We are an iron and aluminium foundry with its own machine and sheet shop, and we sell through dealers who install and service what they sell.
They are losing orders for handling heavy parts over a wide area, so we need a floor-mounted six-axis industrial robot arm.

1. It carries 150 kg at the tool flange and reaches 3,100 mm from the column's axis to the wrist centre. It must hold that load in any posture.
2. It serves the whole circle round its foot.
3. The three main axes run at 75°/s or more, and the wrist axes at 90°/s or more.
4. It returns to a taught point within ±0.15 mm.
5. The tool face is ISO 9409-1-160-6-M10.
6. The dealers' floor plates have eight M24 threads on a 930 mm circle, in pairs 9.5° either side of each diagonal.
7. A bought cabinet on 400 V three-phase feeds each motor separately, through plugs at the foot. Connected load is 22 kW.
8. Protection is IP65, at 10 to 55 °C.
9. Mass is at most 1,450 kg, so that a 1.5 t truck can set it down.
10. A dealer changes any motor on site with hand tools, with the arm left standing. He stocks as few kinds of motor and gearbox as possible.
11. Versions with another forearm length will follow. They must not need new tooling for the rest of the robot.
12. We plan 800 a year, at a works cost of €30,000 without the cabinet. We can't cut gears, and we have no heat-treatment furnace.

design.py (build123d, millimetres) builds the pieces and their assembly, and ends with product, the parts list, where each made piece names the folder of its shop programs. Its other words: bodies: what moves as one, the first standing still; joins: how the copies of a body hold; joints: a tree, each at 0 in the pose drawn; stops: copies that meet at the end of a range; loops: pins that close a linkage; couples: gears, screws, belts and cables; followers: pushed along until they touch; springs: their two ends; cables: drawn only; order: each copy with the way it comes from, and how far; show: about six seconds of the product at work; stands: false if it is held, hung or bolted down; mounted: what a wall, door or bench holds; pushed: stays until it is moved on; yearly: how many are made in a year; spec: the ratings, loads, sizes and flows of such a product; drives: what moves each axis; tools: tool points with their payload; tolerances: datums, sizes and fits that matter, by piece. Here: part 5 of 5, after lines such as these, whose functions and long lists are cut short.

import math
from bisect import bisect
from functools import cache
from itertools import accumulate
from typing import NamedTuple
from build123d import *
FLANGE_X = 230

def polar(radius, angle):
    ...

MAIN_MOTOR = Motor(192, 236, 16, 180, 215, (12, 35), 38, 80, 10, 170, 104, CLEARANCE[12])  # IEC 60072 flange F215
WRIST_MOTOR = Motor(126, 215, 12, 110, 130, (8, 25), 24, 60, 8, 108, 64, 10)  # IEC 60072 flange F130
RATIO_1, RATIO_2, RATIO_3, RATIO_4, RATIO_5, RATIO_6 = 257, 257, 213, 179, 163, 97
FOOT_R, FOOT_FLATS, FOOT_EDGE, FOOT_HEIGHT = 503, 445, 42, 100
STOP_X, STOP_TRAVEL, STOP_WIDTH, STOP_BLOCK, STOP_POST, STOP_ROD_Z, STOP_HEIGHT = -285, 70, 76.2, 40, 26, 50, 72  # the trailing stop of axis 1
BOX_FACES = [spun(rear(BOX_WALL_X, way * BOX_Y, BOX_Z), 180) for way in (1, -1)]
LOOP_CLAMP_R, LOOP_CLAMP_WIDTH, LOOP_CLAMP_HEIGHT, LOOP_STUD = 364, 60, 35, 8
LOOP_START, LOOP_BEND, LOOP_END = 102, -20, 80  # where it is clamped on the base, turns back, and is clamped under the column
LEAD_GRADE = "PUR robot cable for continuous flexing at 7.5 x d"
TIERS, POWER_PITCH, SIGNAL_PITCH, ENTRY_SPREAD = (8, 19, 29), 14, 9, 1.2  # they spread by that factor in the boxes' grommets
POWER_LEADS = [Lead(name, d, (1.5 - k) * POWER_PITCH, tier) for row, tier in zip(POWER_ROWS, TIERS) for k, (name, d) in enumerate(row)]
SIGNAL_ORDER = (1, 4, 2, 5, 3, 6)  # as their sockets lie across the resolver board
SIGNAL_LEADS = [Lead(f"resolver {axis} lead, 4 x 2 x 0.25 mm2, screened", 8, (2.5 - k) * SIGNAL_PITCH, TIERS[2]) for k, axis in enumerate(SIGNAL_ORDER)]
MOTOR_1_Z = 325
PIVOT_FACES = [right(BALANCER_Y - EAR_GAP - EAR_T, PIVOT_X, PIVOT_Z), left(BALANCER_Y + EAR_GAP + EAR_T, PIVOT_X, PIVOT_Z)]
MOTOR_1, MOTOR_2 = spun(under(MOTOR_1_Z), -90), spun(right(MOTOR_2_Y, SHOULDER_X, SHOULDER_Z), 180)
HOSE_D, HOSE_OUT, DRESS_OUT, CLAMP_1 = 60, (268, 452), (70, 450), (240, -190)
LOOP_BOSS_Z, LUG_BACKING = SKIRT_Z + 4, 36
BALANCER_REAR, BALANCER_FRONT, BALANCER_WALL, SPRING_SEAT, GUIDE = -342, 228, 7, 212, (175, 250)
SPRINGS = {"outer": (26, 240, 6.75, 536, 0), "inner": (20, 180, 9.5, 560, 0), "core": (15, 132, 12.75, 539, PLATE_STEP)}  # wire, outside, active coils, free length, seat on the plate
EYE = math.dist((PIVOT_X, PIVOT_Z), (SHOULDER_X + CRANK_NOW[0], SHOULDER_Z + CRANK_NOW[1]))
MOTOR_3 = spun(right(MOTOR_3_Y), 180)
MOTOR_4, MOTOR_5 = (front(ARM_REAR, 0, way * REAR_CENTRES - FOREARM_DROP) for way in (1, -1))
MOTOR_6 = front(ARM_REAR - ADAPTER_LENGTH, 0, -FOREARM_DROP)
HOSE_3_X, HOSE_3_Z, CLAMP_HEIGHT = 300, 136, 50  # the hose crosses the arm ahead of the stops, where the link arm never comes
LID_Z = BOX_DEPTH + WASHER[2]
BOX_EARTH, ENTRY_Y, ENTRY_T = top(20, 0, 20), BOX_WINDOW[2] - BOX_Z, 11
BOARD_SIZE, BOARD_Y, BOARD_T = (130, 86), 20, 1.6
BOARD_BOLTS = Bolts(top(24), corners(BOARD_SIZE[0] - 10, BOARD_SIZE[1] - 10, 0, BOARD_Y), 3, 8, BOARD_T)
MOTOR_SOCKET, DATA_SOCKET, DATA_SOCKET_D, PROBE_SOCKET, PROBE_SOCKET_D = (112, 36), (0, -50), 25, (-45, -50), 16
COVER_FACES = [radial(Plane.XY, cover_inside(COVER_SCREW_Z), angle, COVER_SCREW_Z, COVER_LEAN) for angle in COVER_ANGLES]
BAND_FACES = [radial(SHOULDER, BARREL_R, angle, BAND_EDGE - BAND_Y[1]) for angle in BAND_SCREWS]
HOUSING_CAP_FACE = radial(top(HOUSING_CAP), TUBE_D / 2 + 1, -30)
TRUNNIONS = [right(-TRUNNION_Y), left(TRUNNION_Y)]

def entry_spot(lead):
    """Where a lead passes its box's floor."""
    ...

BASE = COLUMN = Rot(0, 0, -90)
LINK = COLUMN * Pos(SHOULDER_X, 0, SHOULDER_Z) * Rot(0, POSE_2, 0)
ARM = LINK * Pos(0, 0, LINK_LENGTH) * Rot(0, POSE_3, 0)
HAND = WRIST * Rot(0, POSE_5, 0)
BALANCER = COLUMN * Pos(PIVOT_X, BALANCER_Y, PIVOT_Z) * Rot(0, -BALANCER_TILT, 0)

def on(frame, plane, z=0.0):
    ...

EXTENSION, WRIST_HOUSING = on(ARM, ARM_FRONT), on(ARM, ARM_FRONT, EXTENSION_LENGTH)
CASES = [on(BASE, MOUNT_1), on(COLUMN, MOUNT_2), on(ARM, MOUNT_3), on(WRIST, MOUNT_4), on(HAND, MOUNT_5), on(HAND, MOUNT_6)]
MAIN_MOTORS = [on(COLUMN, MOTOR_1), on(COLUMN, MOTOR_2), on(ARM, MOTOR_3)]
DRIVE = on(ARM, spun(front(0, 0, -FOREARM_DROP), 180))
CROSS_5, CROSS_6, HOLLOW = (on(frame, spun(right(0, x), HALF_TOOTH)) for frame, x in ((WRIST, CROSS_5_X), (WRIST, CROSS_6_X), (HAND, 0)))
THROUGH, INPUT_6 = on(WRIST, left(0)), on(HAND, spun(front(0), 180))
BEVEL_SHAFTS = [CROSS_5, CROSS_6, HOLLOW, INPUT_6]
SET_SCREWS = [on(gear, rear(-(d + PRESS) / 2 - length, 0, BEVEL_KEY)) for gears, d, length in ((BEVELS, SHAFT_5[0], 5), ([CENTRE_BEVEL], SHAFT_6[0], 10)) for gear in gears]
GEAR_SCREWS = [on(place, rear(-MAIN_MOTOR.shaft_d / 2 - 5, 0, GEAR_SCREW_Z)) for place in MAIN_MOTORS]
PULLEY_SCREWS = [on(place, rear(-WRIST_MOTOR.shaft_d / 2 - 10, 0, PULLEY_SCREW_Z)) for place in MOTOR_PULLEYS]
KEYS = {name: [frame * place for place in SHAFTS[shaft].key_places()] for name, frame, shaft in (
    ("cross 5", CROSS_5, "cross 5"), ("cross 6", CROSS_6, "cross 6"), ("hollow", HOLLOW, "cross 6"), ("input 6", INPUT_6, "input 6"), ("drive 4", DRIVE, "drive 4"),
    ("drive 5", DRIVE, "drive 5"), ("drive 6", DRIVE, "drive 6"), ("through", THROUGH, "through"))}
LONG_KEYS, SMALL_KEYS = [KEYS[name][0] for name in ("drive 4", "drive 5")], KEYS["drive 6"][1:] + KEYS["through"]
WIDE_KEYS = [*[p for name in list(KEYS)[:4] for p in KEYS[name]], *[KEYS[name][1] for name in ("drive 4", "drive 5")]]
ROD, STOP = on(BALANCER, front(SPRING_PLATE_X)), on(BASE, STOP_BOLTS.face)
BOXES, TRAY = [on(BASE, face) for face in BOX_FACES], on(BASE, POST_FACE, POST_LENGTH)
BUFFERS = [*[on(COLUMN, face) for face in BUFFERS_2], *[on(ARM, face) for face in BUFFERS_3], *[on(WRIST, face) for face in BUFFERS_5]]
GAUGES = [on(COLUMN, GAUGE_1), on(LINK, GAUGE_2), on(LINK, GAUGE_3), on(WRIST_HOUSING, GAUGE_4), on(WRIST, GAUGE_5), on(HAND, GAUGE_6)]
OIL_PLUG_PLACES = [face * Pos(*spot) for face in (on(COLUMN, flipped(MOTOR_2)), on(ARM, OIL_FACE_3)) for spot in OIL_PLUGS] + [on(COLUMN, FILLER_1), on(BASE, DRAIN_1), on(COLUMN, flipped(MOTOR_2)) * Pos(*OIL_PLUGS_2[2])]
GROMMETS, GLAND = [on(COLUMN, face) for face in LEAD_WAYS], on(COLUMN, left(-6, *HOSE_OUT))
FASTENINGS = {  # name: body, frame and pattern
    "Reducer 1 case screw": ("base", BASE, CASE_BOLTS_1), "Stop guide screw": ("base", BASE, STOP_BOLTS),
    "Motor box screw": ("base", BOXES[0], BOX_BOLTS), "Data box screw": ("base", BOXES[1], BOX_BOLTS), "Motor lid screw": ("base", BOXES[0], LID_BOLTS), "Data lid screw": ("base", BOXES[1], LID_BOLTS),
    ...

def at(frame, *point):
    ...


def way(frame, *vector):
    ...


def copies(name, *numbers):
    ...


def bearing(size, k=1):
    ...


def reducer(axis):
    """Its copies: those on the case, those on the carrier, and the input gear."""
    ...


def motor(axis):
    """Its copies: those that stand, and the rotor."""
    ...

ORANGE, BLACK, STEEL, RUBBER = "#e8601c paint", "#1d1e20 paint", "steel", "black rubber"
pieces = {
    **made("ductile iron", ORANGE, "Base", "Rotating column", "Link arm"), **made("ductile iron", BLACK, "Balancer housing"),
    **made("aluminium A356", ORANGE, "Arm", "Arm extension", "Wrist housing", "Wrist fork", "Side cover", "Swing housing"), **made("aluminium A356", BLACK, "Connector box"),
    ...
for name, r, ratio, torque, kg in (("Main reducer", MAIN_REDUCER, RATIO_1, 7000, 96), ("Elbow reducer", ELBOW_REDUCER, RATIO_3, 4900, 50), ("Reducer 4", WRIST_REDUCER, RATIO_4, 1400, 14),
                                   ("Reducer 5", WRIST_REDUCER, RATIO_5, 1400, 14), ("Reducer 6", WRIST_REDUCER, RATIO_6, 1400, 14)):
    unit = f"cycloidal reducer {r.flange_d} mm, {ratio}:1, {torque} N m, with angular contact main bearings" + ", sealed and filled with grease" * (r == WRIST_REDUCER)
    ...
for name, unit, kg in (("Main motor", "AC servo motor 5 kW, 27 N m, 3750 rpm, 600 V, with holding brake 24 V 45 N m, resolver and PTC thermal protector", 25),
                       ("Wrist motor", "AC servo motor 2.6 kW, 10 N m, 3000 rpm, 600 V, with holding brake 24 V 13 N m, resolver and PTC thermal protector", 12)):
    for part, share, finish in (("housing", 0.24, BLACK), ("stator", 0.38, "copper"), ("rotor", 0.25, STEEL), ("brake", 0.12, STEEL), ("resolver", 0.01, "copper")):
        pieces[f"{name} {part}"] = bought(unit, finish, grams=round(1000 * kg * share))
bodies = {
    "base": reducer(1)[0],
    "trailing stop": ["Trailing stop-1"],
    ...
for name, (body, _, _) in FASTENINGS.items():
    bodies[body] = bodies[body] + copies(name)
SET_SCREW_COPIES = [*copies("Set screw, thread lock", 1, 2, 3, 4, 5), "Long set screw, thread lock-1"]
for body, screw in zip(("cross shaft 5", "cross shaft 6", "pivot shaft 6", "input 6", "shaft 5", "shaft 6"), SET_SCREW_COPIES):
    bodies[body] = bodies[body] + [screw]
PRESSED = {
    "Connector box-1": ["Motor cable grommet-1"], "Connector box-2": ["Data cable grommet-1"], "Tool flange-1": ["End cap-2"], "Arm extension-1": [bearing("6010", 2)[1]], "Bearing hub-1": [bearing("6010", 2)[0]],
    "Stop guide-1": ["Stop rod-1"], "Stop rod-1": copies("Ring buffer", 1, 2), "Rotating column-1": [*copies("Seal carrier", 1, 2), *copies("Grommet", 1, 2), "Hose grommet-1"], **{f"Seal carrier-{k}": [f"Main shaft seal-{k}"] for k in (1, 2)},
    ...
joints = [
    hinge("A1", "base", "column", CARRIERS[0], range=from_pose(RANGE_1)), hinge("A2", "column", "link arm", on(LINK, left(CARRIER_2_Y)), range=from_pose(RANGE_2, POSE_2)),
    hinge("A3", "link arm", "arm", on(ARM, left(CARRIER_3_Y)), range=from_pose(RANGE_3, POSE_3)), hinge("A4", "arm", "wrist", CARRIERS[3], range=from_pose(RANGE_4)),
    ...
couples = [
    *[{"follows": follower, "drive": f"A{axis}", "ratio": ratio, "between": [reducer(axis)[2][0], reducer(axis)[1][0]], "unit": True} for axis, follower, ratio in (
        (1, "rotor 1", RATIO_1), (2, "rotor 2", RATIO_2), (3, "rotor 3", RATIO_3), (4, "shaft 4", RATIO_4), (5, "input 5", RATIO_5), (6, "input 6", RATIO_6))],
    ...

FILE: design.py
drives = [{"joint": f"A{axis}", "by": [motor(axis)[0][1], motor(axis)[1][0]], "rated": round(rated * ratio * efficiency, -1), "peak": round(peak * ratio * efficiency, -1), "speed": speed, "brake": True, **more}
          for axis, ratio, rated, peak, efficiency, speed, more in (
              (1, RATIO_1, 27, 65, 0.85, 86, {}), (2, RATIO_2, 27, 65, 0.85, 84, {}), (3, RATIO_3, 27, 55, 0.85, 84, {}),
              (4, RATIO_4, 10, 21, 0.78, 100, {}), (5, RATIO_5, 10, 22, 0.76, 110, {"with": "A4"}), (6, RATIO_6, 10, 22, 0.75, 184, {"with": "A4"}))]  # motor 6 turns with A5 too


def put(names, frame, travel=None, vector=(0, 0, 1), **more):
    return {"put": [names] if isinstance(names, str) else names, "from": way(frame, *vector), "travel": travel or 300, **more}


def screw_in(name, travel=None):
    _, frame, bolts = FASTENINGS[name]
    return put(copies(name), on(frame, bolts.face), travel or bolts.length + 10)


def from_the_side(name):
    """Screws of a ring round a limb: each comes in toward the axis, then along it."""
    _, frame, bolts = FASTENINGS[name]
    face = on(frame, bolts.face)
    return [{"put": [copy], "path": [way(face, 0, 0, bolts.length + 10), way(face, 2 * x, 2 * y, 0)]} for copy, (x, y) in zip(copies(name), bolts.spots)]


def group(name, first, *steps):
    return {"group": name, "steps": [{"put": [first] if isinstance(first, str) else first}, *steps]}


def whole(unit):
    return [copy for part in unit for copy in part]


BACK = (0, 0, -1)


def key_in(number, kind="Key"):
    return put(f"{kind}-{number}", {"Key": WIDE_KEYS, "Long key": LONG_KEYS, "Small key": SMALL_KEYS, "Coupling key": KEYS["drive 6"]}[kind][number - 1], 10)


def set_screw_in(number):
    return put(SET_SCREW_COPIES[number - 1], SET_SCREWS[number - 1], 15)


def bevel_shaft(k, shaft, key):
    """A shaft with its two bearings and its bevel gear, built on the bench."""
    frame = BEVEL_SHAFTS[k - 1]
    return group(f"bevel shaft {k}", shaft, put(bearing("6205", 2 * k - 1), frame, 50, BACK), put(bearing("6205", 2 * k), frame, 90), key_in(key), put(f"Bevel gear-{k}", frame, 40, BACK), set_screw_in(k))


def looped(name):
    return {"put": [name], "in_place": "threaded"}  # an endless belt is looped over its pulleys while it is slack


def main_motor(axis):
    """A main motor with its input gear, built on the bench."""
    return group(f"motor {axis}", whole(motor(axis)), put(reducer(axis)[2], MAIN_MOTORS[axis - 1], 100), put(f"Set screw, thread lock-{axis + 5}", GEAR_SCREWS[axis - 1], 15))


order = [
    {"put": ["Base-1"]},
    group("trailing stop", "Stop guide-1", put(["Trailing stop-1", *copies("Ring buffer", 1, 2)], STOP, 80), put("Stop rod-1", STOP, 270, (0, 1, 0)), put("Long set screw, thread lock-2", STOP, 15)),
    put("@trailing stop", STOP, 150), screw_in("Stop guide screw"), put(whole(reducer(1)[:2]), BASE), screw_in("Reducer 1 case screw"),
    *[put(f"Connector box-{k + 1}", box, 100) for k, box in enumerate(BOXES)], screw_in("Motor box screw"), screw_in("Data box screw"), put("Resolver board-1", BOXES[1], 100), screw_in("Board screw"),
    put(["Motor cable grommet-1", "Data cable grommet-1", "Earth terminal-1"], BOXES[0], 100), put("Earth screw-1", BOXES[0], 100), put(copies("Lid gasket", 1, 2), BOXES[0], 20), put(copies("Gasket washer", *range(1, 9)), BOXES[0], 20),
    group("motor lid", "Motor box lid-1", put("Motor connector-1", BOXES[0], 40), screw_in("Socket screw"), put(copies("Socket nut", 1, 2, 3, 4), BOXES[0], 30, BACK)),
    group("data lid", "Data box lid-1", put(["Data connector-1", "Probe socket-1"], BOXES[1], 40), put(["Data connector nut-1", "Probe socket nut-1"], BOXES[1], 30, BACK)),
    put("@motor lid", BOXES[0], 60), put("@data lid", BOXES[1], 60), screw_in("Motor lid screw"), screw_in("Data lid screw"), put("Cable clamp-1", BASE, 20), put("Oil plug-6", OIL_PLUG_PLACES[5], 20),
    put(copies("Tray post", 1, 2, 3), BASE, 20), group("tray", "Loop tray-1", put("Tray rim-1", BASE, 30)), put("@tray", BASE, 60), put(copies("Tray lock nut", 1, 2, 3), BASE, 30),
    group("column", "Rotating column-1", *[put(f"Seal carrier-{k}", MAIN_MOTORS[k - 1], 500) for k in (1, 2)], screw_in("Stop screw"), put("Cable clamp-2", BASE, 20, BACK),
          *[put(f"Grommet-{k + 1}", place, 40, BACK) for k, place in enumerate(GROMMETS)], put("Hose grommet-1", GLAND, 40, BACK)),
    put("@column", BASE), screw_in("Reducer 1 carrier screw", 700), put(["Oil plug-5", "Earth terminal-3"], BASE, 100), put("Earth screw-3", BASE, 100), put("Main shaft seal-1", BASE, 700), main_motor(1), put("@motor 1", BASE, 700), screw_in("Motor 1 screw"),
    put(whole(reducer(2)[:2]), CASES[1], 600), screw_in("Reducer 2 case screw"), put("Main shaft seal-2", CASES[1], 400, BACK), main_motor(2), put("@motor 2", CASES[1], 400, BACK), screw_in("Motor 2 screw"),
    put(copies("Oil plug", 1, 2, 7), CASES[1], 30, BACK), *[put(f"Buffer-{k}", BUFFERS[k - 1], 15) for k in (1, 2)], put("Mastering gauge-1", BASE, 20), put("Hose clamp-1", BASE, 20),
    put("Shoulder band-1", on(COLUMN, BAND_FACES[1])), *[put(f"Band screw, thread lock-{k + 1}", on(COLUMN, face), 20) for k, face in enumerate(BAND_FACES)],
    put("Link arm-1", CASES[1], 700), screw_in("Reducer 2 carrier screw"), {"put": ["Hub cover-1"], "path": [way(LINK, 0, -30, 0), way(LINK, -128, 0, -261), way(LINK, 0, -300, 0)]}, screw_in("Hub cover screw", 300), *[put(f"Mastering gauge-{k}", GAUGES[k - 1], 20) for k in (2, 3)],
    group("balancer", "Balancer housing-1", put("Rod bush-1", ROD, 100), *[put(f"Pivot bush-{k + 1}", on(BALANCER, face), 60) for k, face in enumerate(TRUNNIONS)],
          put(["Outer spring-1", "Inner spring-1", "Core spring-1"], ROD, 600, BACK), put("Balancer rod-1", ROD, 800, BACK), put("Spring plate-1", ROD, 200, BACK), put("Spring plate screw-1", ROD, 200, BACK),
          put(["Rod end-1", "Rod end inner ring-1"], ROD, 40), put("Balancer lid-1", ROD, 30, BACK), screw_in("Balancer lid screw")),
    put("@balancer", ROD, 900, BACK), *[put(f"Pivot pin-{k + 1}", on(COLUMN, face), 85) for k, face in enumerate(PIVOT_FACES)], screw_in("Right pivot screw"), screw_in("Left pivot screw"),
    put("Crank pin-1", CASES[1], 200), screw_in("Crank pin screw"),  # it slides in, and its screws draw its shoulder onto the rod end's ring
    group("arm", "Arm-1", put("Elbow shaft seal-1", CASES[2], 100), put(whole(reducer(3)[:2]), CASES[2], 100), screw_in("Reducer 3 case screw"), main_motor(3),
          put("@motor 3", CASES[2], 320, BACK), screw_in("Motor 3 screw"), *[put(f"Buffer-{k}", BUFFERS[k - 1], 15) for k in (3, 4)], put("Hose clamp-2", ARM, 20),
          put(copies("Oil plug", 3, 4), CASES[2], 30, BACK), put("Junction box-1", CASES[2], 50, BACK), screw_in("Junction box screw"), put(bearing("6010"), DRIVE, 120, BACK),
          put("Pulley retainer-1", DRIVE, 120, BACK), screw_in("Retainer screw, thread lock", 120), put("Shaft 4 pulley-1", DRIVE, 150, BACK),
          # Pulley 5 takes its bearing on the bench; as both go into pulley 4, a forked shim on the outer ring keeps the force off the balls.
          group("pulley 5", "Shaft 5 pulley-1", put(bearing("61907"), DRIVE, 30)), put("@pulley 5", DRIVE, 100, BACK)),
    put("@arm", CASES[2], 700, BACK), screw_in("Reducer 3 carrier screw"),
    group("wrist", "Wrist fork-1", put(bearing("6002"), DRIVE, 320), *[put(f"Buffer-{k}", BUFFERS[k - 1], 15) for k in (5, 6)], put("Mastering gauge-5", GAUGES[4], 20),
          group("shaft 6", "Drive shaft 6-1", key_in(1, "Small key"), put("Centre bevel gear-1", DRIVE, 100), set_screw_in(6), *[put(f"Inner guide bush-{k}", DRIVE, 1050, BACK) for k in (2, 1)]),
          group("shaft 5", "Drive shaft 5-1", *[put(f"Outer guide bush-{k}", DRIVE, 1050) for k in (1, 2)], put(bearing("6205", 9), DRIVE, 60), key_in(9), put("Bevel gear-5", DRIVE, 40), set_screw_in(5)),
          put("@shaft 6", DRIVE, 200, BACK), put("End cap-1", DRIVE, 320), put("@shaft 5", DRIVE, 1550, BACK),
          group("swing", "Swing housing-1", bevel_shaft(4, "Input shaft 6-1", 7), put("@bevel shaft 4", INPUT_6, 160), put("Bearing ring-1", INPUT_6, 60), screw_in("Bearing ring screw, thread lock"),
                put(whole(reducer(6)), INPUT_6, 80), screw_in("Reducer 6 case screw"), put("Tool flange-1", INPUT_6, 30), screw_in("Reducer 6 carrier screw"), put("End cap-2", INPUT_6, 30),
                put(whole(reducer(5)[:2]), THROUGH, 100), screw_in("Reducer 5 case screw"), put("Mastering gauge-6", GAUGES[5], 20)),
          group("through shaft", "Through shaft-1", put(bearing("6002", 2), THROUGH, 60), put(reducer(5)[2], THROUGH, 40)),
          put("@swing", DRIVE), put("@through shaft", THROUGH, 350),
          group("sleeve", "Bearing sleeve-1", bevel_shaft(3, "Cross shaft 6-2", 5), put("@bevel shaft 3", HOLLOW, 130, BACK), put(bearing("61914"), HOLLOW, 90)), put("@sleeve", HOLLOW, 200),
          bevel_shaft(1, "Cross shaft 5-1", 1), put("@bevel shaft 1", HOLLOW, 160), bevel_shaft(2, "Cross shaft 6-1", 3), put("@bevel shaft 2", HOLLOW, 160), put("Inspection cap-2", THROUGH, 30),
          put("Bearing plate-1", HOLLOW, 80), screw_in("Bearing plate screw, thread lock"), key_in(4), key_in(6), put(copies("Wrist pulley", 2, 3), HOLLOW, 80), put("Bore plug-1", HOLLOW, 40), looped("Axis 6 belt-1"),
          key_in(2), key_in(2, "Small key"), put(["Wrist pulley-1", "Axis 5 pulley-1"], HOLLOW, 60), looped("Axis 5 belt-1"),
          *[put([f"Tension roller hub-{k}", f"Tension roller-{k}"], HOLLOW, 60) for k in (1, 2)], screw_in("Tension roller screw, thread lock"), put(["Cover dowel-1", "Diamond pin-1"], HOLLOW, 20),
          group("side cover", "Side cover-1", put(bearing("6902"), THROUGH, 40)), put("@side cover", HOLLOW, 60), screw_in("Side cover screw"),
          put("Axis 5 cap-1", THROUGH, 60), screw_in("Reducer 5 carrier screw"),  # until now, an anvil backs the through shaft by way of the carrier's bore
          group("wrist housing", "Wrist housing-1", put(whole(reducer(4)[:2]), DRIVE, 60), screw_in("Reducer 4 case screw"), put("Inspection cap-1", on(WRIST_HOUSING, HOUSING_CAP_FACE), 20), put("Mastering gauge-4", GAUGES[3], 20)),
          put("@wrist housing", DRIVE, 1500, BACK), screw_in("Reducer 4 carrier screw"), put("Arm extension-1", DRIVE, 1300, BACK), screw_in("Wrist housing screw", 1300),
          group("shaft 4", "Drive shaft 4-1", put("Bearing hub-1", DRIVE, 780, BACK), put(bearing("6010", 2), DRIVE, 620), key_in(8), put(reducer(4)[2], DRIVE, 40), key_in(1, "Long key")), put("@shaft 4", DRIVE, 1450, BACK),
          key_in(2, "Long key"), key_in(1, "Coupling key")),
    put("@wrist", DRIVE, 900), *from_the_side("Extension screw"),
    *[step for k in (1, 2) for step in (group(f"motor {k + 3}", whole(motor(k + 3)), put(f"Motor pulley-{k}", DRIVE, 60), put(f"Long set screw, thread lock-{k + 2}", PULLEY_SCREWS[k - 1], 15)), put(f"@motor {k + 3}", DRIVE, 100, BACK), looped(f"Motor belt-{k}"), screw_in(f"Motor {k + 3} screw"))],
    put("Motor adapter-1", DRIVE, 300, BACK), group("motor 6", whole(motor(6)), put("Shaft coupling-1", DRIVE, 60)), put("@motor 6", DRIVE, 300, BACK), screw_in("Motor 6 screw"),
    put("Earth terminal-2", CASES[1], 100), put("Earth screw-2", CASES[1], 100), put("Duct cover-1", CASES[1], 30), screw_in("Duct cover screw"),
    *[put(f"Base cover-{k}", BASE, 450, (0, side, 0)) for k, side in ((1, 1), (2, -1))], *[put(f"Base cover screw, thread lock-{k + 1}", on(BASE, face), 20) for k, face in enumerate(COVER_FACES)]]

FRAMES = {"base": BASE, "column": COLUMN, "link arm": LINK, "arm": ARM}


def cable(d, finish, *runs):
    """Through runs of points, each run (body, point, ...) in that link's frame."""
    points = [(body, Vector(at(FRAMES[body], *point))) for body, *run in runs for point in run]
    ways = [((b - p).normalized() + (p - a).normalized() if a != p != b else b - a).normalized() for (_, a), (_, p), (_, b) in zip(points[:1] + points, points, points[1:] + points[-1:])]
    return {"d": d, "finish": finish, "through": [[body, list(p), list(w)] for (body, p), w in zip(points, ways)]}


def round_axis_1(radius, z, *angles):
    return [(*polar(radius, angle), z) for angle in angles]


def in_data_box(*point):
    return tuple(BOX_FACES[1].from_local_coords(point))


def in_motor_box(*point):
    return tuple(BOX_FACES[0].from_local_coords(point))


def abreast(path, left_by, up_by):
    """The points beside a bundle's path, without its two ends; a fourth number banks the bundle there."""
    points = []
    for a, p, b in zip(path, path[1:], path[2:]):
        ahead = ((Vector(p[:3]) - a[:3]).normalized() + (Vector(b[:3]) - p[:3]).normalized()).normalized()
        side = Vector(0, 0, 1).cross(ahead).normalized().rotate(Axis((0, 0, 0), ahead), p[3] if len(p) > 3 else 0)
        points.append(tuple(Vector(p[:3]) + side * left_by + ahead.cross(side) * up_by))
    return points


def loop(lead, finish, in_box, run, end):
    """From its box to the base's clamp, round the pedestal, up through a half circle that rolls along as axis 1 turns, back to the column's clamp, and up the column."""
    radius, low, high = LOOP_CLAMP_R + lead.lane, FOOT_HEIGHT + lead.tier, LOOP_BOSS_Z - lead.tier
    bend, first, last = (high - low) / 2, LOOP_START + CLAMP_RUN, LOOP_END + CLAMP_RUN
    half_circle = [(180 * k / 8, *polar(bend, 180 * k / 8)) for k in range(9)]
    stations = [*[("base", angle, low, 0) for angle in (first, LOOP_START, 75, 45, 15)],  # body, angle, height, degrees turned in the bend
                *[("base", LOOP_BEND - math.degrees(ahead / radius), low + bend - below, turned) for turned, below, ahead in half_circle],
                *[("base", angle, high, 180) for angle in (15, 45)], *[("column", angle, high, 180) for angle in (LOOP_END - CLAMP_RUN, LOOP_END, last)]]
    rolling = [[body, at(FRAMES[body], *polar(radius, angle), z), way(FRAMES[body] * Rot(0, 0, angle) * Rot(-turned, 0, 0), 0, -1, 0)] for body, angle, z, turned in stations]
    inlet = abreast([in_box(0, ENTRY_Y, 0), *run, *DECK_RUN, *round_axis_1(LOOP_CLAMP_R, FOOT_HEIGHT + TIERS[1], first)], lead.lane, lead.tier - TIERS[1])
    outlet = abreast([*round_axis_1(LOOP_CLAMP_R, LOOP_BOSS_Z - TIERS[1], last), *COLUMN_RUN, SPLICE], -lead.lane, TIERS[1] - lead.tier)
    before = cable(lead.d, finish, ("base", *[in_box(*entry_spot(lead), z) for z in (SHEATH_END, 0)], *inlet, *round_axis_1(radius, low, first)))
    after = cable(lead.d, finish, ("column", *round_axis_1(radius, high, last), *outlet, end))
    return {"name": f"{lead.name}, {LEAD_GRADE}", "d": lead.d, "finish": finish, "through": before["through"][:-1] + rolling + after["through"][1:]}


def cores(lead, d, finish, in_box, *points):
    """A lead's cores in its box, from where its sheath ends."""
    return cable(d, finish, ("base", *[in_box(*point) for point in ((*entry_spot(lead), SHEATH_END), *points)]))


def into_plug(face, m, k):
    """The last two points of a lead: in line with the motor's power (0) or signal (1) socket."""
    x, y, z = m.plugs()[k]
    return [tuple(face.from_local_coords((x, y + math.copysign(out, y), z))) for out in (64, 24)]

# Supply, from the cabinet, which is left out:
#   600 V servo outputs, 35 A peak for axes 1 to 3 and 16 A for axes 4 to 6, and earth: motor connector, and from there a power lead to each motor.
#   24 V, 7 A, for the six brakes, which close when the stop circuit opens: the brake lead as far as the column, then two cores with each power lead.
#   24 V, 0.5 A, and RS-422 for the resolver board: data connector. The board feeds and reads each motor's resolver and winding sensor by its signal lead.
#   The cabinet fuses and limits each output, caps its whole draw at 22 kW, and closes axis 2's brake at every longer halt; the board has a fuse of its own.
#   Earth goes to a screw each in the motor box, on the column and on the link arm, to the arm by its junction box, and to each motor by its power lead.
#   The leads of axes 3 to 6 run in the harness hose to the junction box; the second hose carries the tool's supply.
#   Every joint of the leads in the column is closed in glue-lined shrink sleeve.
#   Straps through the duct's floor tie both hoses down, and one ties the second hose to the arm's clamp; they aren't drawn
SPLICE, SIGNAL_BRANCH = (-70, 240, 500), (-100, 232, 500)
SHEATH_END, CLAMP_RUN = ENTRY_T + 5, 8  # over a box's floor; degrees that the leads run level on each side of a clamp
POWER_RUN, SIGNAL_RUN = [(-439, 87, 48), (-375, 103, 50)], [(-440, -93, 38), (-389, -63, 14), (-369, -2, 4), (-369, 73, 49)]  # under the base's deck
DECK_RUN = [(-330, 149, 65), (-307, 188, 93), (-277, 229, 124), (-227, 289, 133)]
COLUMN_RUN = [(-65, 356, 280, 19), (-121, 314, 291, 24), (-148, 257, 324, 28), (-140, 224, 377, -7)]  # over the tray's rim and up between two ribs
SHOULDER_RUN = ("column", (HOSE_OUT[0], 50, HOSE_OUT[1]), (HOSE_OUT[0], -30, HOSE_OUT[1]), (CLAMP_1[0], -150, 450), (CLAMP_1[0], -230, 450), (260, -395, 490), (275, -460, 645))
ELBOW_RUN = (("link arm", (-28, -380, 1030), (10, -425, 1185)),
             ("arm", (200, -415, 85), (298, -245, 118), (HOSE_3_X, -110, HOSE_3_Z), (HOSE_3_X, -55, HOSE_3_Z), (HOSE_3_X, -20, HOSE_3_Z), (335, 80, 120), (325, 155, 90), (265, 185, 65), (240, 185, 65)))
PLUG_TOP = BOARD_BOLTS.face.origin.Z + BOARD_T + 7
cables = [
    cable(6, "grey rubber", ("base", *[in_data_box(*point) for point in ((*DATA_SOCKET, LID_Z - 11), (22, -46, 48), (50, -14, 54), (56, BOARD_Y - 7, 48), (56, BOARD_Y - 6, PLUG_TOP))])),
    cable(4, "grey rubber", ("base", *[in_data_box(*point) for point in ((*PROBE_SOCKET, LID_Z - 11), (-52, -34, 46), (-57, BOARD_Y + 8, 50), (-57, BOARD_Y + 18, PLUG_TOP))])),
    *[cores(lead, 4, "grey rubber", in_data_box, (entry_spot(lead)[0], -40, z - 11), (x, y - 8, z), (x, y, PLUG_TOP))
      for lead, (x, y, z) in zip(SIGNAL_LEADS, [(x, BOARD_Y + y, z) for x in (-38, -10, 18) for y, z in ((34, 52), (-34, 43))])],
    *[cores(lead, lead.d - 3, RUBBER, in_motor_box, (-1.5 * lead.lane, y - 29, z), (-2 * lead.lane, y, LID_Z - 15))
      for tier, y, z in zip(TIERS, (-9, 9), (38, 34)) for lead in POWER_LEADS[:-1] if lead.tier == tier],
    cores(POWER_LEADS[-1], 4, "green rubber", in_motor_box, (20, -36, 25), (8, -10, 25), (2, 14, 22)),
    cable(4, "green rubber", ("base", *[in_motor_box(*point) for point in ((46, 8, LID_Z - 15), (40, 16, 34), (22, 20, 24), (6, 20, 22))])),
    cable(4, "green rubber", ("column", SPLICE, (-6, 205, 508), (-4, 160, 506), (-50, 130, 470), (-108, 110, 410), (-122, 76, 360), (-114, 53, MOTOR_1_Z + 3))),
    *[loop(lead, RUBBER, in_motor_box, POWER_RUN, SPLICE) for lead in POWER_LEADS[:-1]], loop(POWER_LEADS[-1], "green rubber", in_motor_box, POWER_RUN, SPLICE),
    *[loop(lead, "grey rubber", in_data_box, SIGNAL_RUN, SIGNAL_BRANCH if axis < 3 else SPLICE) for axis, lead in zip(SIGNAL_ORDER, SIGNAL_LEADS)],
    *[cable(d, finish, ("column", start, *run, *into_plug(face, MAIN_MOTOR, k))) for face, k, d, finish, start, run in (
        (MOTOR_1, 0, 14, RUBBER, SPLICE, [(-15, 215, 520), (8, 160, 520), (110, 140, 530)]), (MOTOR_1, 1, 8, "grey rubber", SIGNAL_BRANCH, [(-20, 200, 528), (-14, 160, 524), (-110, 140, 530)]),
        (MOTOR_2, 0, 14, RUBBER, SPLICE, [(50, 228, 555), (138, 186, 590), (190, 178, 626), (226, 214, 654)]), (MOTOR_2, 1, 8, "grey rubber", SIGNAL_BRANCH, [(40, 228, 580), (128, 188, 608), (180, 176, 644), (205, 176, 730), (222, 222, 846)]))],
    cable(30, RUBBER, ("column", SPLICE, (60, 235, 470), (215, 190, 452), (HOSE_OUT[0] - 4, 105, HOSE_OUT[1]), (HOSE_OUT[0], 50, HOSE_OUT[1]))),
    cable(HOSE_D, "black plastic", SHOULDER_RUN, ("link arm", (-31, -386, 120), (-31, -374, 260), (-31, -374, 880)), *ELBOW_RUN),
    cable(4, "green rubber", SHOULDER_RUN, ("link arm", (-31, -386, 120), (-28, -368, 260), (-4, -340, 335), (0, -334.5, 374))),
    cable(4, "green rubber", ("link arm", (0, -334.5, 386), (-4, -340, 425), (-28, -368, 500), (-31, -374, 880)), *ELBOW_RUN),
    cable(55, "black plastic", ("column", (-290, *DRESS_OUT), (-380, 90, 440), (-440, 220, 390), *round_axis_1(398, 354, 118, 90, 62, 34, 8), (396, -150, 354), (385, -305, 378), (372, -374, 540)),
          ("link arm", (31, -380, 110), (31, -374, 260), (31, -374, 880), (33, -388, 1025), (90, -470, 1160)),
          ("arm", (240, -480, 80), (367, -275, 128), (HOSE_3_X + 72, -90, HOSE_3_Z), (395, 65, 140), (395, 170, 75), (340, 192, 0), (270, 185, -20), (240, 185, -20))),
    *[cable(d, finish, ("arm", *run, *into_plug(face, m, k))) for face, m, k, d, finish, run in (
        (MOTOR_3, MAIN_MOTOR, 0, 14, RUBBER, [(165, 200, -165), (120, 230, -215), (-40, 320, -185)]), (MOTOR_3, MAIN_MOTOR, 1, 8, "grey rubber", [(150, 205, 105), (110, 235, 165), (-40, 320, 170)]),
        (MOTOR_4, WRIST_MOTOR, 0, 11, RUBBER, [(145, 165, 105), (90, 160, 170), (-200, 125, 235), (-380, 95, 240)]), (MOTOR_4, WRIST_MOTOR, 1, 8, "grey rubber", [(145, 182, 105), (90, 176, 150), (-150, 150, 130), (-380, 120, -15)]),
        (MOTOR_5, WRIST_MOTOR, 0, 11, RUBBER, [(150, 165, -165), (90, 160, -200), (-200, 140, -130), (-380, 110, -85)]), (MOTOR_5, WRIST_MOTOR, 1, 8, "grey rubber", [(185, 165, -165), (120, 155, -250), (-200, 130, -320), (-380, 95, -335)]),
        (MOTOR_6, WRIST_MOTOR, 0, 11, RUBBER, [(145, 200, 105), (80, 195, 135), (-170, 180, 115), (-450, 140, 75)]), (MOTOR_6, WRIST_MOTOR, 1, 8, "grey rubber", [(150, 185, -165), (80, 182, -185), (-200, 165, -190), (-460, 135, -190)]))]]

product = {
    "name": "Six-axis industrial robot arm, 150 kg, 3100 mm reach",
    "yearly": 800,
    "pieces": pieces, "bodies": bodies, "joints": joints, "couples": couples, "drives": drives, "cables": cables, "order": order,
    "joins": [[host, guest, "press"] for host, guests in PRESSED.items() for guest in guests] + [["Loop tray-1", "Tray rim-1", "weld"]],  # MAG, in stitches
    "loops": [{"between": ["balancer rod", "link arm"], "at": at(BALANCER, EYE, 0, 0), "axis": way(BALANCER, 0, 1, 0)}],
    "springs": [{"copy": f"{name.title()} spring-1", "from": ["balancer", at(BALANCER, SPRING_SEAT, 0, 0)], "to": ["balancer rod", at(ROD, 0, 0, seat)]} for name, (*_, seat) in SPRINGS.items()],
    "followers": [{"joint": "trailing stop", "between": ["Trailing stop-1", "Stop screw-1"], "pushed": True}],
    "stops": [{"joint": "trailing stop", "at": end, "between": ["Trailing stop-1", f"Ring buffer-{k}"]} for k, end in ((1, -STOP_TRAVEL), (2, STOP_TRAVEL))],
    "tools": [{"on": "Tool flange-1", "at": at(HAND, FLANGE_X, 0, 0), "payload_kg": 150}],
    "show": [{"move": move, "seconds": seconds} for move, seconds in (
        ({"A1": 55, "A2": 78, "A3": -36, "A5": -34}, 1.4), ({"A2": 90, "A3": -31, "A5": -51, "A6": 90}, 0.8), ({"A1": 0, "A2": 50, "A3": -55, "A4": 110, "A5": -140, "A6": 0}, 1.5),
        ({"A1": -70, "A2": 90, "A3": -31, "A4": 0, "A5": -51, "A6": -180}, 1.5), ({"A1": 0, "A2": 0, "A3": 0, "A4": 0, "A5": 0, "A6": 0}, 1.5))],
    "tolerances": {name: {"features": [{"at": list(motor.from_local_coords((MAIN_MOTOR.spigot_d / 2, 0, 2))), "size": [0, 0.046]} for motor in motors]}  # the main motors' registers
                   for name, motors in (("Rotating column", (MOTOR_1, MOTOR_2)), ("Arm", (MOTOR_3,)))},
    "stands": False, "mounted": ["Base-1"],
    "spec": {"grams": 1285000, "volts": 400, "watts": 22000, "ip": 65, "celsius": [10, 55], "mates": [["Tool flange-1", "PCD 160"]]}}
